Subject: robot car kit for our school rental sets

Hello,

We rent class sets of teaching robots to schools. We need a four-wheel robot car kit in the Arduino Uno R3 format (68.6 x 53.3 mm board, standard holes and header strips), with an ultrasonic ranger on a turning head, a line sensor and a WiFi camera that pans and tilts. We would buy 5,000 a year, at a parts cost of up to 55 euros each.

Pupils drive these cars into walls at full speed and pick them up by whatever sticks out. Between rentals we replace what broke, one piece at a time, with hand tools.

Each car lives in a tray 260 mm long, 170 wide and 190 high, whichever way its head and camera were left. It should weigh under 900 g. On a classroom floor it should reach 0.5 m/s and turn on the spot between desks. Nothing but the wheels may hang within 10 mm of the floor. It follows black tape 19 mm wide.

The ranger and the camera must be able to look in different directions at once, each at least 80 degrees to either side. The camera should also tilt 80 degrees up and down, and see over the rest of the car. Younger pupils like an animal, and should see at a glance where it is looking.

We charge button-top 18650 cells (18.4 x 65 mm) in racks and issue two per car, 7.4 V together. They must last 1.5 hours at an average of 9 W. Pupils change them without tools, and some will put them in backwards, which must do no harm. One switch has to stop everything.

Please tell us how you would build it.

Regards,
Equipment manager, school rentals

The designer's answer:

## What a classroom does to it

The 900 g limit is 8.8 N. Four cases size the car:

- all 8.8 N on one wheel
- the car lifted or dragged by its camera
- a wall met at full speed
- a turn on the spot, which scrubs every tyre sideways

## Choices that set the layout

| Question | Option | Outcome |
|---|---|---|
| Turning | Four driven, fixed wheels that skid | Chosen: turns on the spot with no linkage |
| | Steered front axle | Needs room to swing round |
| | Roller wheels | Turn on the spot, but a set of rollers in each wheel works against the 55 euros |
| Cells | Between the decks | Side by side they are 36.8 mm wide and the motor mounts leave 35.4; end to end they fit, but out of a pupil's reach |
| | On top | Chosen: within a pupil's reach |
| Ranger and camera | One shared turret | A servo fewer, but both look the same way |
| | Head in the nose, camera tower at the tail | Chosen |
| Decks | Moulded tub | A large tool, and a crack scraps the whole chassis |
| | Aluminium sheet | Bare metal under soldered pins |
| | Two laser-cut acrylic plates | Chosen: no tool, replaced singly; brittle |

## Torque to skid

A tyre can push no harder than it grips. At a friction of 0.8 that is 0.8 x 8.8/4 N x 33 mm = 0.058 N m. The common 1:48 plastic gear motor stalls at 0.08 N m, so on a level floor it can break its tyre loose. It is rated at 0.03 N m running, so spins must be short. At 200 rpm a 66 mm wheel runs at 0.69 m/s.

All four motors point inwards. Each reaches 52.8 mm from its axle, so the 117 mm wheelbase leaves 11 mm between them for leads. The track is 122 mm.

The output shaft runs in the plastic gearbox. With the whole car on one wheel, the shaft bends under 8.8 N x 17.7 mm at the hub, about 15 MPa across its flats. Acetal, which yields at about 60 MPa, takes that. A turn on the spot bends it less: 2.2 N x 17.7 mm + 1.76 N x 33 mm = 97 N mm, against 156.

## Decks round the gearboxes

The gearbox is 22.4 mm high, and 27 mm pillars hold the decks apart. The lower deck's underside is 18.5 mm above the floor.

Each gearbox is drawn against a tapped aluminium block, 16 x 6 x 24 mm. Threads in aluminium outlast repeated rebuilding, where an acrylic bracket would crack. With 8.8 N on one wheel, the block pries about the edge of its foot: 8.8 N x 43.3 mm / 3 mm = 127 N, shared by two M3 screws, 13 MPa in each. The deck under the foot sees about 381 N mm / 14.1 mm³ = 27 MPa, half of what acrylic stands.

The line board lies on the lower deck's tip. Its three sensors hang ahead of the plate, down to 14.5 mm above the floor. They are 11.3 mm apart, so with the middle one centred on 19 mm tape the outer two sit 1.8 mm beyond its edges.

## The nose and the wall

The upper deck ends in a bow, 111.5 mm ahead of the car's middle. The turning face sweeps 31 mm about its axis and stays about 4 mm behind the bow, so the deck takes the knock.

The bow is 4.8 mm wide and 3 mm thick over a 42 mm mouth. As a beam with fixed ends, 120 N gives 120 x 42/8 / 11.5 = 55 MPa, close to what acrylic stands. That matches a wall met at about 0.3 m/s. Full speed carries five times the energy.

## A cat that shows where it looks

The ranger's board is cut as a cat's face, with the two transducers as lit eyes in frosted rings. Its neck is soldered into a slot of a small base board, which is screwed to a servo horn. Paw prints are cut in the deck.

## Camera tower

The ears reach 110 mm above the floor. The pillars, pan servo and yoke put the lens at 139 mm, so it looks over them.

All three axes use the same 9 g servo, with 0.06 N m running and 0.18 stalled.

- **Tilt:** a 30 g camera, with its weight at most 11.6 mm off the axis, needs 0.003 N m.
- **Pan:** 80 g within 50 mm is at most 0.0002 kg m². Reaching 500 degrees/s in 0.05 s takes 0.035 N m.

The camera hangs on the tilt horn at one side and a brass sleeve at the other, so the servo does not carry it alone.

The tower stands on two pillars in one row across the car, which makes it weakest fore and aft. Dragged by the camera with 8.8 N, the left foot, which is nearer the pan axis, sees about 470 N mm, or 200 N at its thread: 40 MPa, where brass yields above 120. The pan servo's acetal output bends under 8.8 N x 39 mm, about 43 MPa, which leaves little for a jerk.

## Cells that go in backwards

The cells lie across the car in a moulded box, 92 x 41 x 25.5 mm. Plastic shoulders stand 0.5 mm proud of each plus contact. A button reaches between them; a flat end does not, so a reversed cell makes no circuit.

The lid hooks in at the left and snaps at the right, and a ribbon lifts the cells out. The slide switch sits in the box's left end and cuts the plus wires to both boards. It stands just above a rear tyre, so off is toward the tail: a finger pushes from the side where the tyre is lower.

## Pieces, materials and processes

| Pieces | Material | Process and what it asks |
|---|---|---|
| Two decks, pan plate, yoke base, two cheeks | Acrylic, 3 mm | Laser: flat outlines, slots with 0.4 mm play for sheet tolerance |
| Motor blocks | Aluminium 6061-T6 | Sawn bar, drilled and tapped |
| Pivot sleeve | Brass C360 | Turned |
| Rims | ABS | Moulded: drafted bore, two crush ribs for grip |
| Tyres | Natural rubber | Moulded on a core ring, stretched off |
| Camera case, battery box and lid | ABS | Moulded: 1.6 mm walls, draft |
| Eye rings | PC | Moulded |
| Cell contacts | Brass C260, nickel-plated | Stamped |
| Cell springs | Spring steel, plated | Coiled |
| Six circuit boards | FR4 | Etched, populated, soldered |

At 20,000 wheels a year, rim and tyre moulds pay. The decks stay free of tools.

Bought in: gear motors, servos and horns, brass pillars, screws, sensors, connectors, switch and an 8 A protection strip for the cells.

## Leads, building and repair

Motor leads climb the right side, where the upper deck has a waist between the tyres. The line sensor's and head servo's leads rise through a 15 mm hole. The tower's leads run forward in a loose wrap; its bow over the battery box and its loop at the tail are the slack for panning.

Motors, line board and pillars go on the lower deck. The upper deck is fitted with head servo, pillars and battery box, then closed down. Controller, expansion board, head, pan stage, yoke and camera follow, then plugs, wheels and cells. Wheels push onto the shafts; about 50 N is estimated and still to be tested.

## Check against the brief

The model doesn't have the two changes called for below yet: it still has the 5 A switch in the box's end, and lacks the nose buffer.

| Target | Verdict |
|---|---|
| 5,000 a year | Met: tyres are slowest, and at about 5 minutes each a two-cavity mould makes 20,000 in 830 hours |
| 55 euros | Not costed, and needs quotes before release; served by untooled decks, bought gear motors without encoders and one servo type |
| Uno R3 format | Met: outline, hole positions, strips and 3.2 mm holes; 2.3 mm would do for the M2 screws but miss the standard. M3 heads would strike a strip and the power jack. The M2 heads and the pillars, both 4 mm across, bear 0.4 mm round each hole, where 3.5 mm pillars like the servos' would bear 0.15 mm |
| Tray 260 x 170 x 190 mm | Met: 230 long with the camera turned fully right, 148 wide, about 170 high with the camera's lead loop |
| Under 900 g | Met on estimate: 770 g; to be weighed |
| 0.5 m/s | Met: 0.69 m/s free-running; at 0.5 each motor still gives 0.08 x (1 - 0.5/0.69) = 0.022 N m, together 2.7 N at the floor, far above rolling drag |
| Turn on the spot | Met in torque, and in room: a 240 mm circle; above the motor's running rating, so a long spin may open its 0.5 A resettable fuse. The car's software must limit spins, to a time still to be measured |
| 10 mm floor clearance | Met: 14.5 mm |
| 19 mm tape | To be tested: the lenses are 14.6 mm up, far for reflex sensors; if they misread, they must hang lower, for which the floor clearance leaves 4.5 mm |
| Look apart, 80 degrees each way; tilt 80 degrees | Met: 90 degrees each way on every axis, 81 with a 20-tooth horn half a tooth off; lead slack at the ends to be tested |
| See over the car | Met: lens 29 mm above the ears, over 20 mm above the leads ahead of the tower |
| Animal, visible gaze | Met: cat's face with lit eyes |
| 1.5 h at 9 W | Met with 2.6 Ah cells, rated 10 A, which must be the ones issued: 13.5 Wh needed, 7.4 V x 2.6 Ah = 19.2 Wh carried. They must be retired at 80 %, where they still hold 15.4 Wh; 2.2 Ah cells carry 16.3 Wh and would miss once they fade below 83 % |
| Cells without tools, reversal harmless | Met: snap lid, shoulders 0.5 mm proud |
| One switch | Met on battery power in normal driving, at up to 5 A; a USB lead still feeds the controller, though no drive, and must be pulled too; missed with all seven drives stalled, when an estimated 6.9 A passes a switch rated 5 A and may weld it shut. One rated 8 A DC, like the protection strip, must replace it before release and be tested at that stall; a larger one has no room in the box's end, beside the tyre, and must sit at the deck's tail, under the camera tower. Its type, its leads from the box and on to both boards, and a finger's way past the tower's lead loop have still to be worked out |
| Wall at full speed | Missed: the bow stands about 0.3 m/s, and broken acrylic cuts; the deck can be replaced singly. Before release the nose needs a soft rubber buffer that yields 7.1 mm under 60 N, half the bow's load (0.9 kg x (0.69 m/s)² / 60 N); it takes some of the tray's spare 30 mm. Its shape and hardness, and its hold on so thin a bow, have still to be worked out and tried against a wall |
| Picked up by anything | To be tested: the servos' outputs, the face's soldered neck and the acrylic at the tower's feet are in the load path. The stress in the acrylic has still to be worked out; if the others break, metal-geared servos and a bracket behind the neck must go in |
| One piece at a time, hand tools | Missed where parts are soldered or glued together, as in the head, the circuit boards and the battery box. Each of these is supplied as a ready-made spare that unplugs and unscrews whole; may it then count as one piece? |

design.py (build123d, millimetres) builds the pieces and their assembly, and ends with product, the parts list, where each made piece names the folder of its shop programs. Its other words: bodies: what moves as one, the first standing still; joins: how the copies of a body hold; joints: a tree, each at 0 in the pose drawn; holds_by: the pair that keeps a setting, or hand, or load; stops: copies that meet at the end of a range; rolls: how it runs on the floor; cables: drawn only; order: each copy with the way it comes from, and how far; show: about six seconds of the product at work; along: threaded on before the wire is fixed; in_place: wound, tied or threaded where it sits; yearly: how many are made in a year; spec: the ratings, loads, sizes and flows of such a product; turn: leaves its place by turning; drives: what moves each axis; tools: tool points with their payload. Part 1 of 3:

FILE: design.py
"""Roboduino: a four-wheel skid-steer teaching car with a turning ultrasonic head and a pan-tilt camera. The nose points to -x."""
import math

from build123d import *


# ---------------------------------------------------------------- stock and fasteners
SHEET, SHEET_PLAY = 3, 0.4  # extruded acrylic, ISO 7823-2, bought to +-0.15
PCB, WALL, DRAFT, RIB_DRAFT, RIB, INNER_R = 1.6, 1.6, 1, 0.5, 1.2, 0.5
M3_HOLE, M2_HOLE, PILOT, PILOT_DEPTH = 3.3, 2.3, 1.3, 5.4
PITCH, XH_PITCH, PIN, PIN_GRIP, PIN_HOLE = 2.54, 2.5, 0.64, 0.6, 1.0
M3_NUT_H, M3_NUT_AF = 2.4, 5.5
PILLAR_AF, THIN_PILLAR_D = 4.7, 3.5

# ---------------------------------------------------------------- wheels
AXLE_X, WHEEL_Y, TYRE_R, WHEEL_W = 58.5, 48, 33, 26
AXLE_Z = TYRE_R
LIP_R, SEAT_R, LIP_T, LIP_ROOT, BORE_R = 25.75, 23.7, 1.6, 1.9, 21.8
SPOKES, STAR_Z, STAR_HUB_Z, STAR_TIP_Z = 5, 17.5, 24.5, 23
SPOKE_TIP, SPOKE_ROOT, WINDOW_R, DIMPLE_R = 5.4, 9.6, 11.2, 13
CUP_R, CAP_R, CAP_Z, LUG_R = 8.7, 4.3, 22.8, 6.4
HUB_D, HUB_OUT, HUB_GRIP, HUB_BORE, HUB_FLATS, CRUSH, CRUSH_R = 8.6, 4.7, 8.5, 5.45, 3.86, 0.04, 0.3  # hub behind the spokes
TREADS, TREAD_DEPTH, BEAD_STRETCH, BEAD_IN = 30, 0.8, 0.6, 8.4  # the beads are 2.5 % under the rim's bed
SPOKE_ANGLES = {"front left": 63, "rear left": 29, "front right": 10, "rear right": 50}

# ---------------------------------------------------------------- TT gear motor and its block
GEAR_NOSE, GEAR_TAIL, GEAR_H, GEAR_W, NECK_END, CAN_END = 11.2, 25.8, 22.4, 18.8, 37.5, 50
CAN_D, CAN_W, NECK_W = 20, 15.2, 17.2
SHAFT_D, SHAFT_FLATS, SHAFT_OUT, SHAFT_COLLAR = 5.4, 3.7, 8.8, 0.8
MOTOR_HOLE_X, MOTOR_HOLE_PITCH = 20.6, 17.5
BLOCK_L, BLOCK_T, BLOCK_H, BLOCK_FOOT_PITCH, BLOCK_TAP, BLOCK_DRILL = 16, 6, 24, 10, 6.5, 8.5

# ---------------------------------------------------------------- decks
LOWER_TOP, DECK_GAP = 21.5, 27
UPPER_TOP = LOWER_TOP + DECK_GAP + SHEET
DECK_HALF, TAIL_X, TAIL_R = 42.5, 82, 8
MOTOR_Y = DECK_HALF - GEAR_W / 2
BLOCK_X, BLOCK_Y = AXLE_X - MOTOR_HOLE_X, DECK_HALF - GEAR_W - BLOCK_T / 2
LOWER_NOSE = [(-68, DECK_HALF), (-76, 24), (-83, 17), (-91, 16)]
UPPER_NOSE = [(-72, DECK_HALF), (-84, 39), (-92.5, 44), (-107, 33), (-103, 26)]
WAIST, DECK_WINDOW_X, DECK_WINDOW = [(16, DECK_HALF), (12, 39), (-18, 39), (-22, DECK_HALF)], -13, (42, 25)
BUMPER_X, MOUTH = -111.5, [(-94.5, 14), (-100, 21), (-106.7, 0)]  # the bow bears 120 N: a wall met at 0.3 m/s, not at full speed
PAW, TOES = [(-80, 30), (-73, 29), (-77, 36)], [(-69, 31), (-63.5, 25.5), (-70, 24.5)]
DECK_PILLARS = [(x, y) for x in (-75, 75) for y in (-18.5, 18.5)]
CABLE_HOLE_X, CABLE_HOLE_D = -46, 15

# ---------------------------------------------------------------- 9 g servo, from the underside of its ears on the output axis
SERVO_L, SERVO_W, SERVO_MID, SERVO_FOOT, SERVO_TOP = 22.5, 12, 5.35, 15.9, 5.8
EAR_T, EAR_L, EAR_PITCH, BOSS_TOP, SPLINE_D, SPLINE_TOP, SPLINE_TEETH = 2.4, 32.3, 28, 9.6, 4.8, 12.8, 20
HORN_UNDER, HORN_TOP, HORN_SEAT, HORN_HUB_D, HORN_ARM = 12.9, 14.4, 13.8, 7, 16.5
HORN_SCREW_R, CAMERA_SCREW_R, HORN_HOLE = 12, 14.5, 7.4
SERVO_WINDOW, SERVO_PILLAR = (23.2, 12.5), 10
LEAD_NOTCH = (1.5, 4.2)
EARS = [SERVO_MID - EAR_PITCH / 2, SERVO_MID + EAR_PITCH / 2]

# ---------------------------------------------------------------- head; the face's sizes are from the top of its base
HEAD_X, HEAD_TURN = -76.5, 40
FACE_X, SLOT_PLAY, NECK_UNDER, NECK_PAD = -10.8, 0.2, 2, (9, 1.4)  # neck under the base
BASE_FRONT, BASE_BACK, BASE_W, NECK_HALF, BASE_HOLES = -12.8, 9.5, 39, 5.3, [(-5, -13.4), (-5, 13.4)]
CHIN_Z, CHIN_HALF, CHEEK_AT, EAR_AT, EAR_R, BROW_AT, CROWN_Z = 7.2, 19.5, (30.3, 20.5), (17.3, 31.3), 4, (10.5, 31.8), 32.4
EYE_X, EYE_Z, NECK_PINS_Z, FACE_SOCKET_Z, NECK_PINS_X = 13.3, 18.3, 6.2, 11.2, -6.6
RING_D, RING_H, RING_BORE, RING_WEB_Z, CAN_EYE_D, CAN_EYE_H, EYE_PINS = 16.4, 12, 13.9, 2.4, 10, 7, 5

# ---------------------------------------------------------------- line sensor board
LINE_FRONT, LINE_STEP, LINE_BACK, LINE_HALF, LINE_STEM = -106, -92, -81, 19.3, 15
LINE_SCREWS, LINE_SOCKET_X, SENSOR_X, SENSOR_PITCH = [(-86, -11.4), (-86, 11.4)], -88.5, -99, 11.3
SENSOR_PINS = [(x, y) for x in (-2.75, 2.75) for y in (PITCH / 2, -PITCH / 2)]  # TCRT5000 from its lenses' side: collector, emitter, anode, cathode
SENSOR_CLIPS, CLIP_HOLE, SENSOR_PEG = [(0, -1.9), (0, 1.9)], 2.5, (-4.65, -2.45)

# ---------------------------------------------------------------- controller and expansion board, in the Arduino Uno R3 frame
UNO_AT, UNO_PILLAR, UNO_L, UNO_W, STRIP_H = (8, -35), 20, 68.58, 53.34, 8.5
UNO_HOLE_D, UNO_PILLAR_AF = 3.2, 4  # M2 screws: an M3 head would strike a strip and the jack
UNO_OUTLINE = [(0, 0), (66.04, 0), (66.04, 2.54), (UNO_L, 5.08), (UNO_L, 37.85), (66.04, 40.39), (66.04, 51.82), (64.52, UNO_W), (0, UNO_W)]
UNO_HOLES = [(13.97, 2.54), (15.24, 50.8), (66.04, 7.62), (66.04, 35.56)]
STRIPS = {"power": (36.83, 2.54, 8), "analog": (57.15, 2.54, 6), "low": (54.61, 50.8, 8), "high": (30.23, 50.8, 10)}
USB_AT, UNO_JACK_AT, SHIELD_JACK_AT, SHIELD_LEFT, SHIELD_W = (7.7, 38.1), (8.3, 8.3), (7.2, 49.6), -1.5, 54
JACK_MOUTH, JACK_AXIS, JACK_PINS, JACK_SIDE_PIN = -10.7, 6.3, [(-3, 0), (3, 0)], (0, -4.7)  # DC-005
PLUG_BACK, PLUG_ELBOW, PLUG_HEAD_D, PLUG_LEG_W, PLUG_LEG, PLUG_TAIL = 14, 10, 10.8, 8.6, 15, 19
USB_FRONT, USB_BACK, USB_W, USB_H = -14, 2.3, 12, 10.9
USB_PINS, USB_LEGS = [(x, y) for x in (-1, 1) for y in (-1.25, 1.25)], [(-3.71, -6.02), (-3.71, 6.02)]
SOCKETS = {"spare": (19.1, 44.5, 4), "head": (32.6, 44.5, 4), "line": (47.4, 44.5, 5), "camera": (62.2, 44.5, 4)}
MOTOR_SOCKETS = {"rear right": (59.4, 9.4), "rear left": (59.4, 18), "front left": (59.4, 26.6), "front right": (59.4, 35.2)}
SERVO_PINS_AT, SERVO_COLUMNS, SERVO_COLUMN = (39.5, 27), 6, {"head": 1, "pan": 2, "tilt": 3}
SPARE_STRIPS = {"radio": (24.5, 11.5, 6, 0), "display": (13.9, 11.5, 4, 90)}
XH_H, XH_FLOOR, XH_PLUG_TOP, XH_LYING_AXIS = 7, 2, 9.8, 3.3

# ---------------------------------------------------------------- battery box, from the middle under its feet
BOX_X, BOX_W, BOX_L, BOX_H, BOX_SEAM, BOX_FOOT, BOX_R, BOX_SCREW_Y = 31.5, 41, 92, 25.5, 17, 2, 2.6, 26
BOX_FLOOR = BOX_FOOT + WALL
CELL_D, CELL_L, CELL_X, CELL_Z, CRADLES = 18.4, 65, 9.35, 13.1, (-14, 20)  # 18650 with a button top
CONTACT_T, CONTACT_H, CONTACT_W, PIP_D, PIP_H, CONTACT_SLOT, CONTACT_WALL = 0.8, 13.6, 12, 3, 0.8, 1.0, 1.8
POCKET_TOP, BUTTON_GAP, WIRE_LANE, SOLDER_X, SOLDER_Z = 17.8, 8, 4, 3, 15.2
SPRING_D, SPRING_WIRE, SPRING_FITTED, SPRING_FREE, SPRING_COILS = 6.2, 0.7, 5.9, 8.3, 3
BRIDGE_W, NEAR_Y = 2 * CELL_X + CONTACT_W, -33
FAR_Y = NEAR_Y + 2 * CONTACT_T + PIP_H + CELL_L + SPRING_FITTED
RIBBON_Y, RIBBON_W, RIBBON_T = 3, 10, 0.15
SWITCH_X, SWITCH_Z, SWITCH_SIZE, SWITCH_THROW, SWITCH_NOTCH, KNOB_L = 10.3, 13.8, (12.7, 6.5, 6.7), 3.5, 7.4, 4
SWITCH_PITCH = 4.7  # SS12D10: the slider joins the middle lug to the one on the knob's side
WIRE_EXIT, TOE_WINDOW, TOE_Z, TOE_OUT = (-13.5, 9.3), (7, 3.4), 15.8, 0.9
CATCH_Z, CATCH_W, CATCH_T, BARB, CATCH_PLAY, THUMB_LIP = 10, 6, 1.1, 0.6, 0.2, (14, 1.5)

# ---------------------------------------------------------------- tower, yoke and camera
TOWER_X, TOWER_Y, TOWER_PILLAR, PAN_PLATE, PAN_TURN = 68, 24.5, 26, (25, 57), 10
YOKE_BASE, CHEEK_IN, CHEEK_W, CHEEK_H, CHEEK_R, TILT_H = (22.5, 70.5), 28.5, 22, 48.5, 7, 35.5
TAB_W, TAB_X, TAB_PLAY, TAB_LEAD, NUT_Z = 4, 6.5, 0.2, 0.5, 2.5
CAMERA_W, CAMERA_H, CAMERA_D, CAMERA_R, CAMERA_FRONT, LENS_D = 39, 39, 16, 3.5, 4.4, 8
SHELL_D = CAMERA_D - WALL
CAMERA_BOARD, CAMERA_BOARD_Z, CAMERA_BOSS, BOSS_D = (34, 34), 7.6, (13.9, 13.9), 4.2
CAMERA_SOCKET_AT, FLEX_SOCKET_AT, WIRE_NOTCH = (-3, 13.4), (0, -11.3), 9
PIVOT_HOLE, PIVOT_D, PIVOT_BORE, PIVOT_PLAY, PIVOT_CHAMFER, NUT_SEAT = 4.7, 4.5, 3.1, 1, 0.3, 2.4
HUB_HOLE, PEG_D, PEG_L, SEAT_Z, NUT_POCKET = 4.3, 1.2, 1.4, 1.3, 3.3
PIVOT_L = CHEEK_IN + SHEET + PIVOT_PLAY - CAMERA_W / 2

UP, DOWN = (Align.CENTER, Align.CENTER, Align.MIN), (Align.CENTER, Align.CENTER, Align.MAX)
CUT = Mode.SUBTRACT


def row(count, pitch=PITCH):
    return [((k - (count - 1) / 2) * pitch, 0) for k in range(count)]


def placed(points, x, y, turn=0):
    c, s = math.cos(math.radians(turn)), math.sin(math.radians(turn))
    return [(x + u * c - v * s, y + u * s + v * c) for u, v in points]


def both_sides(points):
    return [*points, *((x, -y) for x, y in reversed(points))]


def corners(sketch, points):
    return [v for v in sketch.vertices() if any(math.dist((v.X, v.Y), p) < 0.01 for p in points)]


def span(x0, x1, y0, y1, z0, z1):
    return Solid.make_box(abs(x1 - x0), abs(y1 - y0), abs(z1 - z0), Plane((min(x0, x1), min(y0, y1), min(z0, z1))))


def rib(x0, x1, y0, y1, root, tip):
    """A drafted rib that has these sizes at its root."""
    with BuildPart() as part:
        with BuildSketch(Plane.XY.offset(root)):
            with Locations(((x0 + x1) / 2, (y0 + y1) / 2)):
                Rectangle(abs(x1 - x0), abs(y1 - y0))
        extrude(amount=tip - root, taper=RIB_DRAFT)
    return part.part


def servo_cutout(notched=True):
    with BuildSketch() as cutout:
        Rectangle(*SERVO_WINDOW)
        if notched:  # the lead goes through beside the case
            with Locations((-SERVO_WINDOW[0] / 2, 0)):
                Rectangle(*LEAD_NOTCH, align=(Align.MAX, Align.CENTER))
        with GridLocations(EAR_PITCH, 0, 2, 1):
            Circle(M2_HOLE / 2)
    return cutout.sketch


def double_d(d, flats):
    with BuildSketch() as section:
        Circle(d / 2)
        Rectangle(2 * d, flats, mode=Mode.INTERSECT)
    return section.sketch


# ================================================================ acrylic plates
def make_lower_deck():
    outline = both_sides([(TAIL_X, DECK_HALF), *LOWER_NOSE])
    with BuildPart() as deck:
        with BuildSketch() as plan:
            Polygon(*outline, align=None)
            fillet(corners(plan, both_sides([outline[0], *LOWER_NOSE[:3]])), TAIL_R)
            fillet(corners(plan, both_sides(LOWER_NOSE[3:])), 2)
            with Locations(*DECK_PILLARS, *LINE_SCREWS):
                Circle(M3_HOLE / 2, mode=CUT)
            with GridLocations(2 * BLOCK_X, 2 * BLOCK_Y, 2, 2), GridLocations(BLOCK_FOOT_PITCH, 0, 2, 1):
                Circle(M3_HOLE / 2, mode=CUT)
            with Locations((LINE_FRONT / 2 + LINE_SOCKET_X / 2 + 2, 0)):
                RectangleRounded(19, 14.6, 1.5, mode=CUT)  # room for the line socket's pins
        extrude(amount=SHEET)
    return deck.part


def make_upper_deck():
    side = [(TAIL_X, DECK_HALF), *WAIST, *UPPER_NOSE]
    uno_holes = placed(UNO_HOLES, *UNO_AT, 90)
    with BuildPart() as deck:
        with BuildSketch() as plan:
            with BuildLine():
                Polyline(*reversed(side), *((x, -y) for x, y in side))
                ThreePointArc(side[-1], (BUMPER_X, 0), (side[-1][0], -side[-1][1]))
            make_face()
            fillet(corners(plan, both_sides([side[0], *UPPER_NOSE[:2]])), TAIL_R)
            fillet(corners(plan, both_sides(WAIST)), 4)
            fillet(corners(plan, both_sides(UPPER_NOSE[2:])), 0.8)
            with BuildSketch(mode=CUT) as mouth:
                with BuildLine():
                    Polyline(MOUTH[1], *both_sides(MOUTH[:1]), (MOUTH[1][0], -MOUTH[1][1]))
                    ThreePointArc(MOUTH[1], MOUTH[2], (MOUTH[1][0], -MOUTH[1][1]))
                make_face()
                fillet(mouth.vertices(), 0.6)
            with BuildSketch(mode=CUT) as paws:
                Polygon(*PAW, align=None)
                fillet(paws.vertices(), 1)
                with Locations(*TOES):
                    Circle(1.5)
                mirror(about=Plane.XZ)
            with Locations((HEAD_X + SERVO_MID, 0)):
                add(servo_cutout(), mode=CUT)
            with Locations(*DECK_PILLARS, *both_sides([(TOWER_X, TOWER_Y), (BOX_X, BOX_SCREW_Y)])):
                Circle(M3_HOLE / 2, mode=CUT)
            with Locations(*uno_holes):
                Circle(M2_HOLE / 2, mode=CUT)
            with Locations((CABLE_HOLE_X, 0)):
                Circle(CABLE_HOLE_D / 2, mode=CUT)
            with Locations((DECK_WINDOW_X, 0)):
                RectangleRounded(*DECK_WINDOW, 3, mode=CUT)
        extrude(amount=SHEET)
    return deck.part


def make_pan_plate():
    with BuildPart() as plate:
        with BuildSketch():
            RectangleRounded(*PAN_PLATE, 1.5)
            add(servo_cutout(), rotation=90, mode=CUT)
            with GridLocations(0, 2 * TOWER_Y, 1, 2):
                Circle(M3_HOLE / 2, mode=CUT)
            with GridLocations(17, 48, 2, 2):
                RectangleRounded(3, 3, 0.5, mode=CUT)
            with GridLocations(19, 27, 2, 2):
                Circle(M2_HOLE / 2, mode=CUT)
        extrude(amount=SHEET)
    return plate.part


def make_yoke_base():
    with BuildPart() as base:
        with BuildSketch():
            RectangleRounded(*YOKE_BASE, 1.5)
            Circle(HORN_HOLE / 2, mode=CUT)
            with GridLocations(0, 2 * HORN_SCREW_R, 1, 2):
                Circle(M2_HOLE / 2, mode=CUT)
            with GridLocations(0, 2 * CHEEK_IN + SHEET, 1, 2):
                Circle(M3_HOLE / 2, mode=CUT)
                with GridLocations(2 * TAB_X, 0, 2, 1):
                    Rectangle(TAB_W + TAB_PLAY, SHEET + SHEET_PLAY, mode=CUT)
        extrude(amount=SHEET)
    return base.part


def cheek_outline():
    """It stands on y = 0, with two tabs, and a cross slot that traps an M3 nut."""
    with BuildSketch() as cheek:
        Rectangle(CHEEK_W, CHEEK_H, align=(Align.CENTER, Align.MIN))
        fillet(cheek.vertices().group_by(Axis.Y)[-1], CHEEK_R)
        with GridLocations(2 * TAB_X, 0, 2, 1):
            Rectangle(TAB_W, SHEET - TAB_PLAY, align=(Align.CENTER, Align.MAX))
        chamfer(cheek.vertices().group_by(Axis.Y)[0], TAB_LEAD)
        Rectangle(M3_HOLE, NUT_Z + 4, align=(Align.CENTER, Align.MIN), mode=CUT)
        with Locations((0, NUT_Z)):
            Rectangle(M3_NUT_AF + TAB_PLAY, M3_NUT_H + TAB_PLAY, align=(Align.CENTER, Align.MIN), mode=CUT)
    return cheek.sketch


def make_servo_cheek():
    with BuildPart() as cheek:
        with BuildSketch():
            add(cheek_outline())
            with Locations((0, TILT_H - SERVO_MID)):
                add(servo_cutout(notched=False), rotation=90, mode=CUT)
        extrude(amount=SHEET)
    return cheek.part


def make_pivot_cheek():
    with BuildPart() as cheek:
        with BuildSketch():
            add(cheek_outline())
            with Locations((0, TILT_H)):
                Circle(PIVOT_HOLE / 2, mode=CUT)
            with Locations((0, TILT_H - 10)):
                Circle(M2_HOLE / 2, mode=CUT)
        extrude(amount=SHEET)
    return cheek.part


# ================================================================ machined pieces
BLOCK_HOLES = [AXLE_Z - LOWER_TOP + k * MOTOR_HOLE_PITCH / 2 for k in (-1, 1)]


def make_motor_block():
    with BuildPart() as block:
        Box(BLOCK_L, BLOCK_T, BLOCK_H, align=UP)
        with Locations(*((0, 0, z) for z in BLOCK_HOLES)):
            Cylinder(1.5, BLOCK_T, rotation=(90, 0, 0), mode=CUT)  # M3 through, for the gearbox
        with GridLocations(BLOCK_FOOT_PITCH, 0, 2, 1):
            Cylinder(1.5, BLOCK_TAP, align=UP, mode=CUT)  # M3, for the deck
            Cylinder(1.25, BLOCK_DRILL, align=UP, mode=CUT)
    return block.part


def make_pivot_sleeve():  # a screw clamps it to the camera, and it turns in the cheek
    with BuildPart() as sleeve:
        Cylinder(PIVOT_D / 2, PIVOT_L, align=UP)
        chamfer(sleeve.edges().filter_by(GeomType.CIRCLE).sort_by(Axis.Z)[-1], PIVOT_CHAMFER)
        Cylinder(PIVOT_BORE / 2, PIVOT_L, align=UP, mode=CUT)
    return sleeve.part


# ================================================================ wheel; its axis is z, the outer face is z = WHEEL_W
def spoke_window(inset=0):
    """The opening between two spokes, about the +x direction."""
    half = 180 / SPOKES
    root, tip = placed([(WINDOW_R - 1, -SPOKE_ROOT / 2), (BORE_R + 1, -SPOKE_TIP / 2 + 0.2)], 0, 0, half)
    with BuildSketch() as window:
        Polygon((root[0], -root[1]), (tip[0], -tip[1]), (2 * BORE_R, 0), tip, root, align=None)
        fillet(window.vertices().group_by(Axis.X)[0], 3)
        Circle(BORE_R - inset, mode=Mode.INTERSECT)
    return window.sketch


def make_rim():
    lean = math.tan(math.radians(DRAFT))
    with BuildPart() as rim:
        with BuildSketch(Plane.XZ):  # star
            Polygon((0, STAR_Z), (BORE_R + 1, STAR_Z), (BORE_R + 1, STAR_TIP_Z), (CUP_R + 1.5, STAR_HUB_Z), (CUP_R, STAR_HUB_Z), (CUP_R - 0.4, STAR_Z + WALL),
                    (CAP_R + 0.2, STAR_Z + WALL), (CAP_R, CAP_Z - 0.4), (CAP_R - 0.4, CAP_Z), (0, CAP_Z), align=None)
        revolve(axis=Axis.Z)
        with BuildSketch(Plane.XY.offset(STAR_Z)):
            add(spoke_window(), rotation=180 / SPOKES)
        window = extrude(amount=WHEEL_W - STAR_Z, taper=-1.5 * DRAFT, mode=Mode.PRIVATE)
        with BuildSketch(Plane.XY.offset(STAR_Z)):  # spokes are cored from behind
            Polygon(*both_sides([(BORE_R - 0.8, SPOKE_TIP / 2 - 1.3), (CUP_R + WALL, SPOKE_ROOT / 2 - 1.5)]), align=None)
        pocket = extrude(amount=STAR_HUB_Z - STAR_Z, taper=DRAFT, mode=Mode.PRIVATE)
        with BuildSketch(Plane.XZ):
            Polygon((CUP_R + 1.5, 0), (BORE_R + 1, 0), (BORE_R + 1, STAR_TIP_Z - WALL), (CUP_R + 1.5, STAR_HUB_Z - WALL), align=None)
        pocket &= revolve(axis=Axis.Z, mode=Mode.PRIVATE)
        with PolarLocations(0, SPOKES):
            add([window, pocket], mode=CUT)
        with BuildSketch(Plane.XZ):  # barrel with a lip at each side
            Polygon((BORE_R + STAR_Z * lean, 0), (LIP_R, 0), (LIP_R, LIP_T), (SEAT_R, LIP_ROOT), (SEAT_R, WHEEL_W - LIP_ROOT), (LIP_R, WHEEL_W - LIP_T),
                    (LIP_R, WHEEL_W - 0.5), (LIP_R - 0.5, WHEEL_W), (SEAT_R + 0.3, WHEEL_W), (SEAT_R - 0.2, WHEEL_W - 1), (BORE_R + 0.7, WHEEL_W - 1.3),
                    (BORE_R + 0.1, WHEEL_W - 2.2), (BORE_R - 0.1, STAR_Z), align=None)
        revolve(axis=Axis.Z)
        with Locations((0, 0, STAR_Z + WALL)), PolarLocations(LUG_R, SPOKES):
            Cone(1, 0.85, 1.4, align=UP)  # wheel nuts
        with Locations((0, 0, STAR_HUB_Z - 1)), PolarLocations(DIMPLE_R, SPOKES):
            Cone(0.6, 0.9, 1.2, align=UP, mode=CUT)
        with Locations((0, 0, -HUB_OUT)):
            Cone(HUB_D / 2, HUB_D / 2 + 0.25, STAR_Z + HUB_OUT, align=UP)
        with BuildSketch(Plane.YZ):  # TT motor shaft: the flats have draft and drive, the round is a slip fit
            with Locations((0, -HUB_OUT)):
                Trapezoid(HUB_FLATS, HUB_GRIP, 90 - RIB_DRAFT - 0.05, align=(Align.CENTER, Align.MIN))
        flats = extrude(amount=SHAFT_D, both=True, mode=Mode.PRIVATE)
        add(flats & Cylinder(HUB_BORE / 2, WHEEL_W, mode=Mode.PRIVATE), mode=CUT)
        floor = rim.faces().filter_by(Plane.XY).sort_by_distance((0, 0, HUB_GRIP - HUB_OUT))[0]
        extrude(floor, amount=CAP_Z - WALL - HUB_GRIP + HUB_OUT, dir=(0, 0, 1), taper=RIB_DRAFT + 0.1, mode=CUT)
        chamfer(rim.faces().sort_by(Axis.Z)[0].inner_wires()[0].edges(), 0.4)
        with Locations((0, 0, 1 - HUB_OUT)), PolarLocations(SHAFT_D / 2 - CRUSH + CRUSH_R, 2):  # two crush ribs alone grip: about 50 N on and off
            Sphere(CRUSH_R)
            Cone(CRUSH_R, CRUSH_R + 0.25, CAP_Z - WALL + HUB_OUT - 0.8, align=UP)
    return rim.part


def tread_arc(depth):
    """Half of the tread's section, from the side wall to the crown, so far under the surface."""
    mid = WHEEL_W / 2
    return [(TYRE_R - 2.6 - depth * 0.3, mid - 0.3 - depth), (TYRE_R - 1.2 - depth * 0.75, mid - 1.3 - depth * 0.7), (TYRE_R - 0.5 - depth, mid - 3.2 - depth * 0.2), (TYRE_R - depth, 0)]


def tyre_carcass():
    mid, bead = WHEEL_W / 2, SEAT_R - BEAD_STRETCH
    flip = lambda p: (p[0], -p[1])
    with BuildPart() as carcass:
        with BuildSketch(Plane.XZ):
            with BuildLine():
                outer, inner = tread_arc(0), [(28, mid - 2.4), (29.4, mid - 2.9), (30.1, mid - 4.2), (TYRE_R - 2.6, 0)]  # hollow
                for way in (lambda p: p, flip):
                    ThreePointArc(*map(way, outer[:3]))
                    ThreePointArc(*map(way, [outer[0], (28, mid), (LIP_R + 0.1, mid - 0.4)]))
                    Polyline(*map(way, [(LIP_R + 0.1, mid - 0.4), (LIP_R + 0.1, mid - LIP_T), (bead, mid - LIP_ROOT - 0.1), (bead, BEAD_IN), (26.4, mid - 3.6), inner[0]]))
                    ThreePointArc(*map(way, inner[:3]))
                for arc in (outer, inner):
                    ThreePointArc(arc[2], arc[3], flip(arc[2]))
            make_face()
        revolve(axis=Axis.Z)
    return carcass.part


def tread_grooves():
    """The grooves of one pitch, at +x."""
    floor = tread_arc(TREAD_DEPTH)
    flip = lambda p: (p[0], -p[1])
    with BuildPart() as grooves:
        with BuildSketch(Plane.YZ.offset(TYRE_R + 1)):
            with PolarLocations(0, 2):
                Polygon((-2.7, 1), (-2.1, 1), (-2.1, 2.9), (2.6, 2.9), (2.6, 3.9), (-2.7, 3.9), align=None)
                Polygon((-2.3, 5.4), (1.3, 5.4), (1.9, 6.2), (2.6, 14), (1.6, 14), (1, 6.9), (0.6, 6.4), (-1.3, 6.4), (-0.8, 14), (-1.8, 14), align=None)
        extrude(amount=-4.2)
        with BuildSketch(Plane.XZ):
            with BuildLine():
                ThreePointArc(*floor[:3])
                ThreePointArc(*map(flip, floor[:3]))
                ThreePointArc(floor[2], floor[3], flip(floor[2]))
                Polyline(floor[0], (floor[0][0], 15), (TYRE_R + 2, 15), (TYRE_R + 2, -15), (floor[0][0], -15), flip(floor[0]))
            make_face()
        band = revolve(axis=Axis.Z, revolution_arc=40, mode=Mode.PRIVATE)
        add(band.rotate(Axis.Z, -20), mode=Mode.INTERSECT)
    return grooves.part


def make_tyre():
    with BuildPart() as tyre:
        add(tyre_carcass())
        with BuildSketch(Plane.XZ):
            Polygon((TYRE_R - TREAD_DEPTH, -0.3), (TYRE_R + 1, -0.5), (TYRE_R + 1, 0.5), (TYRE_R - TREAD_DEPTH, 0.3), align=None)
        revolve(axis=Axis.Z, mode=CUT)
        with PolarLocations(0, TREADS, start_angle=180 / TREADS):
            add(tread_grooves(), mode=CUT)
    return tyre.part


# ================================================================ camera case; z runs from the front to the back, +x is the servo's side
BOARD_BOSSES = [CAMERA_BOSS, (-CAMERA_BOSS[0], -CAMERA_BOSS[1])]
COVER_BOSSES = [(-x, y) for x, y in BOARD_BOSSES]
SEATS = {1: CAMERA_H / 2 - CAMERA_R, -1: PIVOT_D / 2 + 1}


def camera_notch():
    with BuildPart() as notch:
        with BuildSketch(Plane.XZ.offset(-CAMERA_H / 2 + 2 * WALL)):  # way out for the lead
            with Locations((CAMERA_SOCKET_AT[0], SHELL_D)):
                Trapezoid(WIRE_NOTCH, SHELL_D - CAMERA_BOARD_Z - PCB, 85, align=(Align.CENTER, Align.MIN), rotation=180)
        extrude(amount=-CAMERA_H)
    return notch.part


def camera_side_holes():
    """For the head of the spline screw, the horn's screw and the pivot's screw."""
    with BuildPart() as holes:
        with Locations(Plane.YZ.offset(CAMERA_W / 2)):
            with Locations((0, CAMERA_FRONT)):
                Cylinder(HUB_HOLE / 2, WALL + 0.7, align=DOWN)
            with Locations((CAMERA_SCREW_R, CAMERA_FRONT)):
                Cylinder(PILOT / 2, 4, align=DOWN)
        with Locations(Plane.YZ.offset(-CAMERA_W / 2)), Locations((0, CAMERA_FRONT)):
            Cylinder(M3_HOLE / 2, NUT_SEAT, align=UP)
    return holes.part


def make_camera_shell():
    side = CAMERA_W / 2
    nut = NUT_SEAT - side
    with BuildPart() as shell:
        with BuildSketch(Plane.XY.offset(SHELL_D)):
            RectangleRounded(CAMERA_W, CAMERA_H, CAMERA_R)
        extrude(amount=-SHELL_D, taper=DRAFT)
        fillet(shell.faces().sort_by(Axis.Z)[0].edges(), 1)
        for way, half in SEATS.items():  # square seats for the horn and the sleeve
            add(span(way * (side - 1), way * side, -half, half, SEAT_Z, SHELL_D))
        with BuildSketch(Plane.XY.offset(SHELL_D)):
            RectangleRounded(CAMERA_W - 2 * WALL, CAMERA_H - 2 * WALL, CAMERA_R - WALL)
        extrude(amount=WALL - SHELL_D, taper=DRAFT, mode=CUT)
        fillet(shell.faces().filter_by(Plane.XY).sort_by_distance((0, 0, WALL))[0].edges(), INNER_R)
        add(rib(CAMERA_BOSS[0] + 1, side - 1, CAMERA_SCREW_R - 1.7, CAMERA_SCREW_R + 1.7, WALL, CAMERA_BOARD_Z - 0.4))  # backing for the horn's screw
        add(rib(1 - side, nut, -4, 4, WALL, CAMERA_BOARD_Z - 0.3))  # pocket of the pivot's nut, which the board shuts
        for way in (-1, 1):
            add(rib(1 - side, nut + M3_NUT_H + 1.3, way * NUT_POCKET, way * (NUT_POCKET + RIB), WALL, CAMERA_BOARD_Z - 1.4))
            add(rib(nut + M3_NUT_H + 0.2, nut + M3_NUT_H + 1.2, way * 1.9, way * (NUT_POCKET + 0.3), WALL, CAMERA_BOARD_Z - 1.6))
            with BuildSketch(Plane.YZ.offset(nut)):  # a wedge under each lower flat
                wedge = [(NUT_POCKET - 1.6, WALL), (NUT_POCKET + 0.3, WALL), (NUT_POCKET + 0.3, CAMERA_FRONT), (NUT_POCKET, CAMERA_FRONT)]
                Polygon(*[(way * y, z) for y, z in wedge][::way], align=None)
            extrude(amount=M3_NUT_H + 0.4)
        for bosses, top in ((BOARD_BOSSES, CAMERA_BOARD_Z), (COVER_BOSSES, SHELL_D)):
            with Locations((0, 0, WALL)), Locations(*bosses):
                Cone(BOSS_D / 2, BOSS_D / 2 - (top - WALL) / 80, top - WALL, align=UP)
            with Locations((0, 0, top)), Locations(*bosses):
                Cylinder(PILOT / 2, PILOT_DEPTH, align=DOWN, mode=CUT)
        Cone(LENS_D / 2 + 0.25, LENS_D / 2 + 0.15, WALL, align=UP, mode=CUT)
        add(camera_side_holes(), mode=CUT)
        with Locations(Plane.YZ.offset(side)), Locations((-CAMERA_SCREW_R, CAMERA_FRONT)):  # a peg in the horn's lower arm takes the torque
            Cone(PEG_D / 2 + 0.03, PEG_D / 2 - 0.1, PEG_L, align=UP)
        add(camera_notch(), mode=CUT)
    return shell.part


def make_camera_cover():
    with BuildPart() as cover:
        with BuildSketch():
            RectangleRounded(CAMERA_W, CAMERA_H, CAMERA_R)
        extrude(amount=WALL, taper=2 * DRAFT)
        fillet(cover.faces().sort_by(Axis.Z)[-1].edges(), 0.8)
        for side in (-1, 1):  # locating ribs
            add(rib(side * (CAMERA_W / 2 - WALL - 0.15), side * (CAMERA_W / 2 - WALL - 1.35), -10, 10, 0, -1.2))
            add(rib(3, 10, side * (CAMERA_H / 2 - WALL - 0.15), side * (CAMERA_H / 2 - WALL - 1.35), 0, -1.2))
        with Locations(*COVER_BOSSES):
            Cylinder(1, WALL, align=UP, mode=CUT)
        with BuildSketch(), GridLocations(0, 3.2, 1, 5):  # vents over the radio module
            SlotOverall(18, 1.4)
        extrude(amount=WALL, taper=-DRAFT, mode=CUT)
    return cover.part


def make_eye_ring():
    seat = CAN_EYE_D / 2 + 0.08
    with BuildPart() as ring:
        with BuildSketch(Plane.XZ) as section:  # the web spreads the lamps' light, and its collar is glued to the transducer
            Polygon((RING_BORE / 2, 0), (RING_D / 2, 0), (RING_D / 2 - 0.12, RING_H - 0.3), (RING_D / 2 - 0.4, RING_H), (RING_BORE / 2 - 0.1, RING_H),
                    (RING_BORE / 2 - 0.25, RING_WEB_Z + 1.2), (seat + 1.1, RING_WEB_Z + 1.2), (seat + 1.05, RING_WEB_Z + 2.6), (seat, RING_WEB_Z + 2.6),
                    (seat, RING_WEB_Z + 0.4), (seat + 0.4, RING_WEB_Z), (RING_BORE / 2 - 0.05, RING_WEB_Z), align=None)
            fillet([v for v in section.vertices() if v.X > seat + 0.5 and RING_WEB_Z - 0.1 < v.Y < RING_WEB_Z + 1.3], 0.2)
        revolve(axis=Axis.Z)
    return ring.part


# ================================================================ battery box
END_WALL = BOX_L / 2 - WALL


def box_half(height):
    """A tub with its rim on the seam; a negative height hangs below it."""
    with BuildPart() as tub:
        with BuildSketch(Plane.XY.offset(BOX_SEAM)):
            RectangleRounded(BOX_W, BOX_L, BOX_R)
        extrude(amount=height, taper=DRAFT)
        fillet(tub.faces().sort_by(Axis.Z)[-1 if height > 0 else 0].edges(), 1.2)
        with BuildSketch(Plane.XY.offset(BOX_SEAM)):
            RectangleRounded(BOX_W - 2 * WALL, BOX_L - 2 * WALL, BOX_R - WALL)
        depth = height - math.copysign(WALL, height)
        extrude(amount=depth, taper=DRAFT, mode=CUT)
        fillet(tub.faces().filter_by(Plane.XY).sort_by_distance((0, 0, BOX_SEAM + depth))[0].edges(), INNER_R)
    return tub.part


def cradles(root, tip):
    with BuildPart() as ribs:
        for y in CRADLES:
            add(rib(-BOX_W / 2 + 1, BOX_W / 2 - 1, y - RIB / 2, y + RIB / 2, root, tip))
        with Locations((0, 0, CELL_Z)), GridLocations(2 * CELL_X, 0, 2, 1):
            Cylinder(CELL_D / 2 + (0.3 if tip < root else 0), BOX_L, rotation=(90, 0, 0), mode=CUT)
        if tip > root:  # way of the mid tap
            with BuildSketch(Plane.XZ), Locations((0, BOX_FLOOR)):
                Trapezoid(1.6, CELL_D / 2, 91, align=(Align.CENTER, Align.MIN))
            extrude(amount=BOX_L, both=True, mode=CUT)
    return ribs.part


def contact_pockets(y, way, bridged):
    """The walls stand higher than the contacts. The shoulders stand proud of the pips: a cell's button reaches one, its flat end does not."""
    lane, edge = WIRE_LANE / 2, CELL_X + CONTACT_W / 2 + 0.15
    back, slot, front = y - way * CONTACT_WALL, y + way * CONTACT_SLOT, y + way * (CONTACT_SLOT + RIB)
    with BuildPart() as pockets:
        for side in (-1, 1):
            add(rib(side * edge, side * (BOX_W / 2 - 1), back, y, BOX_FLOOR, BOX_SEAM - 2))  # tied to the side wall against the spring
            walls = [(-lane if bridged else lane, edge + RIB, back, y), (edge, edge + RIB, back, front),
                     (lane, CELL_X - BUTTON_GAP / 2, slot, front), (CELL_X + BUTTON_GAP / 2, edge + RIB, slot, front)]
            if not bridged:
                walls.append((lane, lane + RIB, back, front))
            for x0, x1, y0, y1 in walls:
                add(rib(side * x0, side * x1, y0, y1, BOX_FLOOR, POCKET_TOP))
            if not bridged:  # notch for the soldered wire
                with BuildSketch(Plane.XZ.offset(-y)), Locations((side * (CELL_X + SOLDER_X), SOLDER_Z - 1.5)):
                    Trapezoid(2.6, POCKET_TOP, 91, align=(Align.CENTER, Align.MIN))
                extrude(amount=way * CONTACT_WALL, mode=CUT)
            else:  # buttress to the end wall
                add(rib(side * CELL_X - 0.5, side * CELL_X + 0.5, y + 1, END_WALL + 0.5, BOX_FLOOR, BOX_SEAM - 2))
        add(rib(-lane - 0.5, lane + 0.5, back, y, BOX_FLOOR, CELL_Z - 3))  # the mid tap crosses this sill
    return pockets.part


def make_battery_box():
    shelf = SWITCH_Z - SWITCH_SIZE[2] / 2
    with BuildPart() as box:
        add(box_half(BOX_FOOT - BOX_SEAM))
        add(cradles(BOX_FLOOR - 1, CELL_Z - 5))
        add([contact_pockets(NEAR_Y, 1, False), contact_pockets(FAR_Y, -1, True)])
        for x in (SWITCH_X - 2.3, SWITCH_X + 2.3):  # seat of the switch
            add(rib(x - RIB / 2, x + RIB / 2, -END_WALL - 0.5, NEAR_Y - 0.7, BOX_FLOOR, shelf))
            add(rib(x - 0.5, x + 0.5, -END_WALL + SWITCH_SIZE[1] + 0.2, NEAR_Y - 0.7, shelf, shelf + 2.5))
        for y in (-BOX_SCREW_Y, BOX_SCREW_Y):  # feet
            add(rib(-17, 17, y - RIB / 2, y + RIB / 2, BOX_FOOT, 0))
            with Locations((0, y, 0)):
                Cone(3.9, 4, BOX_FOOT, align=UP)
                Cylinder(M3_HOLE / 2, BOX_FLOOR, align=UP, mode=CUT)
            with Locations((0, y, BOX_FLOOR)):
                Cone(1.5, 3.36, 1.86, align=DOWN, mode=CUT)  # ISO 10642 M3
        with BuildSketch(Plane.XZ.offset(0.5 - END_WALL)), Locations((0, CATCH_Z)):  # window of the catch
            Rectangle(CATCH_W + 0.8, 3, align=(Align.CENTER, Align.MAX))
        extrude(amount=-2 * WALL, mode=CUT)
        with BuildSketch(Plane.XZ.offset(END_WALL - 0.5)):
            with Locations(WIRE_EXIT):
                SlotOverall(7.4, 4)
            with Locations((0, TOE_Z)):
                Rectangle(*TOE_WINDOW, align=(Align.CENTER, Align.MAX))
            with Locations((SWITCH_X, BOX_SEAM)):
                Trapezoid(SWITCH_NOTCH + 0.2, BOX_SEAM - shelf - 1, 88, align=(Align.CENTER, Align.MIN), rotation=180)
        extrude(amount=2 * WALL, mode=CUT)
    return box.part


def make_battery_lid():
    """A toe hooks into the left window. At the right a catch with a 45 degree barb lets go under about 15 N on the thumb lip."""
    ceiling, face, toe = BOX_H - WALL, END_WALL - CATCH_PLAY, TOE_Z - CATCH_PLAY
    root = [(face - CATCH_T - 0.3, ceiling), (END_WALL + 0.5, ceiling), (END_WALL + 0.5, BOX_SEAM), (face, BOX_SEAM)]
    hooks = {-1: [(face, toe), (END_WALL + TOE_OUT, toe - 0.1), (END_WALL + TOE_OUT, toe - 1.4), (face - CATCH_T - 0.1, toe - 1.6)],
             1: [(face, CATCH_Z), (face + BARB, CATCH_Z - BARB), (face + BARB, CATCH_Z - BARB - 0.3), (face - 0.3, CATCH_Z - 2.6), (face - CATCH_T, CATCH_Z - 2.6)]}
    with BuildPart() as lid:
        add(box_half(BOX_H - BOX_SEAM))
        add(cradles(ceiling, CELL_Z + 8))
        for side in (-1, 1):
            for y, way in ((NEAR_Y, 1), (FAR_Y, -1)):  # keep the contacts in their pockets
                add(rib(side * (CELL_X - 3), side * (CELL_X + 3), y + way * 0.1, y + way * (0.1 + RIB), ceiling, BOX_FLOOR + CONTACT_H + 0.3))
            for y in (-42.7, 42.7):  # locate the lid
                add(rib(side * 17.1, side * (BOX_W / 2 - WALL - 0.05), y - RIB / 2, y + RIB / 2, ceiling, BOX_SEAM - 1.6))
                add(rib(side * 18, side * (BOX_W / 2 - 1), y - RIB / 2 + 0.1, y + RIB / 2 - 0.1, ceiling, BOX_SEAM))
            with BuildSketch(Plane.YZ):  # toe and catch
                Polygon(*[(side * y, z) for y, z in root + hooks[side]][::-side], align=None)
            extrude(amount=CATCH_W / 2, both=True)
        with BuildSketch(Plane.XY.offset(BOX_SEAM)), Locations((0, BOX_L / 2)):  # thumb lip
            RectangleRounded(THUMB_LIP[0], 2 * THUMB_LIP[1], 1)
        extrude(amount=WALL, taper=DRAFT)
    return lid.part


def contact(width, pips):
    """A flat contact on y = 0, with a pressed pip at each cell."""
    with BuildPart() as plate:
        with BuildSketch():
            RectangleRounded(width, CONTACT_H, 1, align=(Align.CENTER, Align.MIN))
        extrude(amount=CONTACT_T)
        with Locations(*((x, CELL_Z - BOX_FLOOR) for x in pips)):
            with Locations((0, 0, CONTACT_T)):
                Cone(PIP_D / 2 + PIP_H, PIP_D / 2, PIP_H, align=UP)
            Cone(PIP_D / 2 + PIP_H, PIP_D / 2, PIP_H, align=UP, mode=CUT)
    return plate.part


def make_cell_contact():
    return contact(CONTACT_W, [0])


def make_bridge_contact():
    return contact(BRIDGE_W, [-CELL_X, CELL_X])


def make_cell_spring():
    with BuildPart() as spring:
        Cylinder(SPRING_D / 2, SPRING_FITTED, align=UP)
        Cylinder(SPRING_D / 2 - SPRING_WIRE, SPRING_FITTED, align=UP, mode=CUT)
    return spring.part


# ================================================================ circuit boards, bare
def board(outline, pins=(), holes=(), jacks=()):
    with BuildPart() as bare:
        with BuildSketch():
            add(outline)
            for points, d in ((pins, PIN_HOLE), *holes):
                if points:
                    with Locations(*points):
                        Circle(d / 2, mode=CUT)
            for at in jacks:
                with Locations(*placed(JACK_PINS, *at)):
                    SlotOverall(3, 1, rotation=90, mode=CUT)
                with Locations(*placed([JACK_SIDE_PIN], *at)):
                    SlotOverall(3, 1, mode=CUT)
        extrude(amount=PCB)
    return bare.part


STRIP_PINS = [p for x, y, count in STRIPS.values() for p in placed(row(count), x, y)]
SERVO_PINS = [(x, y) for x, _ in row(SERVO_COLUMNS) for y, _ in row(3)]


def controller_outline():
    with BuildSketch() as outline:
        Polygon(*UNO_OUTLINE, align=None)
    return outline.sketch


def make_controller_board():
    return board(controller_outline(), STRIP_PINS + placed(USB_PINS, *USB_AT), [(UNO_HOLES, UNO_HOLE_D), (placed(USB_LEGS, *USB_AT), 2.3)], [UNO_JACK_AT])


def expansion_outline():
    with BuildSketch() as outline:
        with Locations((SHIELD_LEFT, 0)):
            RectangleRounded(UNO_L - SHIELD_LEFT, SHIELD_W, 1.5, align=(Align.MIN, Align.MIN))
    return outline.sketch


def make_expansion_board():
    pins = STRIP_PINS + placed(SERVO_PINS, *SERVO_PINS_AT)
    pins += [p for x, y, count in SOCKETS.values() for p in placed(row(count, XH_PITCH), x, y)]
    pins += [p for at in MOTOR_SOCKETS.values() for p in placed(row(2, XH_PITCH), *at, 90)]
    pins += [p for x, y, count, turn in SPARE_STRIPS.values() for p in placed(row(count), x, y, turn)]
    return board(expansion_outline(), pins, jacks=[SHIELD_JACK_AT])


def face_outline():
    ear = lambda turn: placed([(EAR_R, 0)], *EAR_AT, turn)[0]
    with BuildSketch() as outline:
        with BuildLine():
            Polyline((0, -PCB - NECK_UNDER), (NECK_HALF, -PCB - NECK_UNDER), (NECK_HALF, CHIN_Z), (CHIN_HALF, CHIN_Z), CHEEK_AT, ear(35))
            ThreePointArc(ear(35), ear(80), ear(125))
            Line(ear(125), BROW_AT)
            mirror(about=Plane.YZ)
            ThreePointArc(BROW_AT, (0, CROWN_Z), (-BROW_AT[0], BROW_AT[1]))
        make_face()
        for (x, y), radius in (((CHIN_HALF, CHIN_Z), 4), (CHEEK_AT, 4), (BROW_AT, 2), ((NECK_HALF, CHIN_Z), 1)):
            fillet(corners(outline, [(x, y), (-x, y)]), radius)
    return outline.sketch


def make_face_board():
    pins = placed(row(4), 0, NECK_PINS_Z) + placed(row(4, XH_PITCH), 0, FACE_SOCKET_Z)
    return board(face_outline(), pins + [p for x in (-EYE_X, EYE_X) for p in placed(row(2, EYE_PINS), x, EYE_Z)])


def head_base_outline():
    with BuildSketch() as outline:
        with Locations((BASE_FRONT, 0)):
            RectangleRounded(BASE_BACK - BASE_FRONT, BASE_W, 2, align=(Align.MIN, Align.CENTER))
        with Locations((FACE_X + PCB / 2, 0)):
            SlotCenterToCenter(2 * NECK_HALF, PCB + SLOT_PLAY, rotation=90, mode=CUT)
        Circle(HORN_HOLE / 2, mode=CUT)
    return outline.sketch


HORN_SCREWS = [(0, -HORN_SCREW_R), (0, HORN_SCREW_R)]


def make_head_base():
    return board(head_base_outline(), placed(row(4), NECK_PINS_X, 0, 90), [(HORN_SCREWS, 2), (BASE_HOLES, M2_HOLE)])


def line_outline():
    side = [(LINE_BACK, LINE_STEM), (LINE_STEP, LINE_STEM), (LINE_STEP, LINE_HALF), (LINE_FRONT, LINE_HALF)]
    with BuildSketch() as outline:
        Polygon(*both_sides(side), align=None)
        fillet(outline.vertices(), 1.5)
    return outline.sketch


SENSORS = [(SENSOR_X, y) for y, _ in row(3, SENSOR_PITCH)]


def over_sensors(points):
    """Where these points of the three sensors, which hang face down, lie on the board."""
    return [(x + u, y - v) for x, y in SENSORS for u, v in points]


def make_line_board():
    pins = placed(row(5, XH_PITCH), LINE_SOCKET_X, 0, 90) + over_sensors([*SENSOR_PINS, SENSOR_PEG])
    return board(line_outline(), pins, [(LINE_SCREWS, M3_HOLE), (over_sensors(SENSOR_CLIPS), CLIP_HOLE)])


def camera_outline():
    with BuildSketch() as outline:
        Rectangle(*CAMERA_BOARD)
        with Locations(*((x * 1.2, y * 1.2) for x, y in COVER_BOSSES)):
            Rectangle(11, 11, mode=CUT)
        fillet(outline.vertices(), 1.5)
    return outline.sketch


def make_camera_board():
    return board(camera_outline(), holes=[(BOARD_BOSSES, 2)])


# ================================================================ bought: gear motor; z is its shaft, +x points to the can
def make_gearbox():
    with BuildPart() as case:
        with BuildSketch() as side:
            with Locations((-GEAR_NOSE, 0)):
                Rectangle(GEAR_NOSE + GEAR_TAIL, GEAR_H, align=(Align.MIN, Align.CENTER))
            fillet(side.vertices().group_by(Axis.X)[0], 5)
        extrude(amount=GEAR_W / 2, both=True)
        with BuildSketch(Plane.YZ.offset(GEAR_TAIL)):
            add(double_d(GEAR_H - 0.2, NECK_W))
        extrude(amount=NECK_END - GEAR_TAIL)
        with BuildSketch(Plane.XY.offset(-0.15)):  # seam of the two case halves
            with Locations((-GEAR_NOSE - 1, 0)):
                Rectangle(GEAR_NOSE + NECK_END + 1, GEAR_H + 2, align=(Align.MIN, Align.CENTER))
            with Locations((0.3 - GEAR_NOSE, 0)):
                RectangleRounded(GEAR_NOSE + NECK_END + 5, GEAR_H - 0.7, 4.7, align=(Align.MIN, Align.CENTER), mode=CUT)
        extrude(amount=0.3, mode=CUT)
        add(span(-GEAR_NOSE - 5, 0.5 - GEAR_NOSE, -2.5, 2.5, -1.3, 1.3))
        with Locations((-GEAR_NOSE - 2.6, 0)):
            Cylinder(1.3, 3, mode=CUT)
        for way in (-1, 1):  # hooks for the strap
            add(span(NECK_END - 7, NECK_END - 4, -2.2, 2.2, way * NECK_W / 2, way * (NECK_W / 2 + 2)))
        with Locations((11, 0, GEAR_W / 2)):
            Cylinder(2, 1.6, align=UP)
        with Locations((MOTOR_HOLE_X, 0)), GridLocations(0, MOTOR_HOLE_PITCH, 1, 2):
            Cylinder(1.6, GEAR_W, mode=CUT)
        Cylinder(SHAFT_D / 2 + 0.08, GEAR_W, mode=CUT)
        Cylinder(8, 4.3, mode=CUT)
    return case.part


def make_motor_can():
    with BuildPart() as can:
        with BuildSketch(Plane.YZ.offset(NECK_END)):
            add(double_d(CAN_D, CAN_W))
        extrude(amount=CAN_END - NECK_END)
        chamfer(can.faces().sort_by(Axis.X)[-1].edges().filter_by(GeomType.CIRCLE), 0.6)
        with BuildSketch(Plane.YZ.offset(CAN_END - 4.5)):  # seam of the brush cap
            Circle(CAN_D)
            add(double_d(CAN_D - 0.5, CAN_W - 0.5), mode=CUT)
        extrude(amount=0.3, mode=CUT)
        with BuildSketch(Plane.YZ.offset(CAN_END)):
            Circle(4)
        extrude(amount=2)
        for y in (-6.5, 6.5):  # terminals
            add(span(CAN_END, CAN_END + 1.5, y - 0.2, y + 0.2, -1, 1))
    return can.part


def make_motor_strap():
    z, end = NECK_W / 2, CAN_END + 2
    with BuildPart() as strap:
        with BuildSketch(Plane.XZ) as loop:
            inner = [(NECK_END - 9, z), (NECK_END + 1, z), (NECK_END + 4, CAN_W / 2), (CAN_END, CAN_W / 2), (end, 4)]
            Polygon(*both_sides([(x + 0.8 * (x >= CAN_END), y + 0.8) for x, y in inner])[::-1], align=None)
            Polygon(*both_sides([(NECK_END - 10, z), *inner[1:]])[::-1], align=None, mode=CUT)
        extrude(amount=4.5, both=True)
        add(span(NECK_END - 7, NECK_END - 3.5, -2.4, 2.4, -GEAR_W, GEAR_W), mode=CUT)
    return strap.part


def make_motor_shaft():
    with BuildPart() as shaft:
        with BuildSketch():
            add(double_d(SHAFT_D, SHAFT_FLATS))
        extrude(amount=GEAR_W / 2 + SHAFT_OUT, both=True)
        chamfer([e for k in (0, -1) for e in shaft.faces().sort_by(Axis.Z)[k].edges()], 0.3)
        Cylinder(SHAFT_D / 2, GEAR_W + 2 * SHAFT_COLLAR)
        Cylinder(7.5, 4)  # output gear
    return shaft.part


# ================================================================ bought: servo and horn
def spline():
    with BuildSketch() as teeth:
        Polygon(*(placed([(SPLINE_D / 2 - 0.2 * (k % 2), 0)], 0, 0, 180 * k / SPLINE_TEETH)[0] for k in range(2 * SPLINE_TEETH)), align=None)
    return teeth.sketch

def make_servo_case():
    with BuildPart() as case:
        with BuildSketch(Plane.XY.offset(-SERVO_FOOT)), Locations((SERVO_MID, 0)):
            RectangleRounded(SERVO_L, SERVO_W, 0.8)
        extrude(amount=SERVO_FOOT + SERVO_TOP)
        with BuildSketch(Plane.XY.offset(4 - SERVO_FOOT), Plane.XY.offset(-1.5)), Locations((SERVO_MID, 0)):  # seams of the three case parts
            Rectangle(SERVO_L + 1, SERVO_W + 1)
            RectangleRounded(SERVO_L - 0.4, SERVO_W - 0.4, 0.6, mode=CUT)
        extrude(amount=0.25, mode=CUT)
        with BuildSketch():
            with Locations((SERVO_MID, 0)):
                RectangleRounded(EAR_L, SERVO_W, 1)
            with Locations(*((x, 0) for x in EARS)):
                Circle(1.1, mode=CUT)
            with Locations((SERVO_MID, 0)), GridLocations(EAR_L, 0, 2, 1):
                Rectangle(4, 1.1, mode=CUT)
        extrude(amount=EAR_T)
        with BuildSketch(Plane.XY.offset(SERVO_TOP)):
            Circle(5.8)
            with Locations((6, 0)):
                Circle(2.7)
        extrude(amount=BOSS_TOP - SERVO_TOP)
        with Locations((0, 0, BOSS_TOP)):
            Cylinder(SPLINE_D / 2 + 0.05, 8, align=DOWN, mode=CUT)
        with Locations((0, 0, SERVO_TOP + 1)):
            Cylinder(4.8, 2.7, mode=CUT)
    return case.part


def make_servo_output():
    with BuildPart() as output:
        with Locations((0, 0, BOSS_TOP)):
            Cylinder(SPLINE_D / 2, 7.8, align=DOWN)
        with Locations((0, 0, SERVO_TOP + 1)):
            Cylinder(4.5, 2.5)  # last gear
        with BuildSketch(Plane.XY.offset(BOSS_TOP)):
            add(spline())
        extrude(amount=SPLINE_TOP - BOSS_TOP)
        with Locations((0, 0, SPLINE_TOP)):
            Cylinder(1, 4.5, align=DOWN, mode=CUT)
    return output.part


def make_horn(cross=False, opened=False):
    with BuildPart() as horn:
        with BuildSketch(Plane.XY.offset(HORN_UNDER)):
            Polygon((0, -HORN_ARM + 2), (2, -HORN_ARM + 2), (3.2, 0), (2, HORN_ARM - 2), (-2, HORN_ARM - 2), (-3.2, 0), (-2, -HORN_ARM + 2), align=None)
            with GridLocations(0, 2 * HORN_ARM - 4, 1, 2):
                Circle(2)
            if cross:
                SlotOverall(17, 3.8)
            with Locations(*both_sides([(0, r) for r in (8, 10, HORN_SCREW_R, CAMERA_SCREW_R)])):
                Circle(PILOT / 2, mode=CUT)
            if opened:  # one hole is drilled out, so that the screw clamps it
                with Locations((0, CAMERA_SCREW_R)):
                    Circle(0.9, mode=CUT)
        extrude(amount=HORN_TOP - HORN_UNDER)
        with Locations((0, 0, HORN_TOP)):
            Cylinder(HORN_HUB_D / 2, HORN_TOP - BOSS_TOP - 0.4, align=DOWN)
            Cylinder(2.3, HORN_TOP - HORN_SEAT, align=DOWN, mode=CUT)
            Cylinder(1.1, HORN_TOP, align=DOWN, mode=CUT)
        with BuildSketch():
            add(spline())
        extrude(amount=SPLINE_TOP, mode=CUT)
    return horn.part


# ================================================================ bought: fasteners
def make_screw(d, length, head_d, head_h, point=0.0):
    with BuildPart() as screw:
        with BuildSketch(Plane.XZ):
            with BuildLine():
                tip = (0.15, point) if point else (0.38 * d, 0.12 * d)
                Polyline((0.29 * head_d, head_h), (0, head_h), (0, -length), (tip[0], -length), (d / 2, tip[1] - length), (d / 2, 0), (head_d / 2, 0), (head_d / 2, 0.45 * head_h))
                RadiusArc((head_d / 2, 0.45 * head_h), (0.29 * head_d, head_h), -0.7 * head_h)
            make_face()
        revolve(axis=Axis.Z)
        with Locations((0, 0, head_h)), PolarLocations(0, 2, angular_range=180):
            Box(0.52 * head_d, 0.13 * head_d, 0.55 * head_h, align=DOWN, mode=CUT)
    return screw.part


def make_countersunk_screw():
    with BuildPart() as screw:
        Cylinder(1.5, 10, align=DOWN)
        Cone(1.5, 3.36, 1.86, align=DOWN)
        with BuildSketch():
            RegularPolygon(1, 6, major_radius=False)
        extrude(amount=-1.3, mode=CUT)
    return screw.part


def make_nut(d, flats, height):
    with BuildPart() as nut:
        with BuildSketch():
            RegularPolygon(flats / 2, 6, major_radius=False)
            Circle(d / 2, mode=CUT)
        extrude(amount=height)
    return nut.part


def make_pillar(d, length, stud=0, flats=PILLAR_AF):
    """Hexagonal, or thin and round without flats."""
    with BuildPart() as pillar:
        with BuildSketch():
            if flats:
                RegularPolygon(flats / 2, 6, major_radius=False)
            else:
                Circle(THIN_PILLAR_D / 2)
        extrude(amount=length)
        with Locations((0, 0, length)):
            Cylinder(d / 2, tapped(d, length), align=DOWN, mode=CUT)
        if stud:
            Cylinder(d / 2, stud, align=DOWN)
        else:
            Cylinder(d / 2, tapped(d, length), align=UP, mode=CUT)
    return pillar.part


def tapped(d, length):
    return length if length <= 10 else 2.5 * d


# ================================================================ bought: sockets and plugs; z = 0 is the board's face
def legs(points, top=0.0, side=PIN):
    with BuildPart() as pins:
        with Locations((0, 0, -PCB - 1.2)), Locations(*points):
            Box(side, side, PCB + 1.2 + top, align=UP)
    return pins.part


def xh_length(count):
    return (count - 1) * XH_PITCH + 4.9
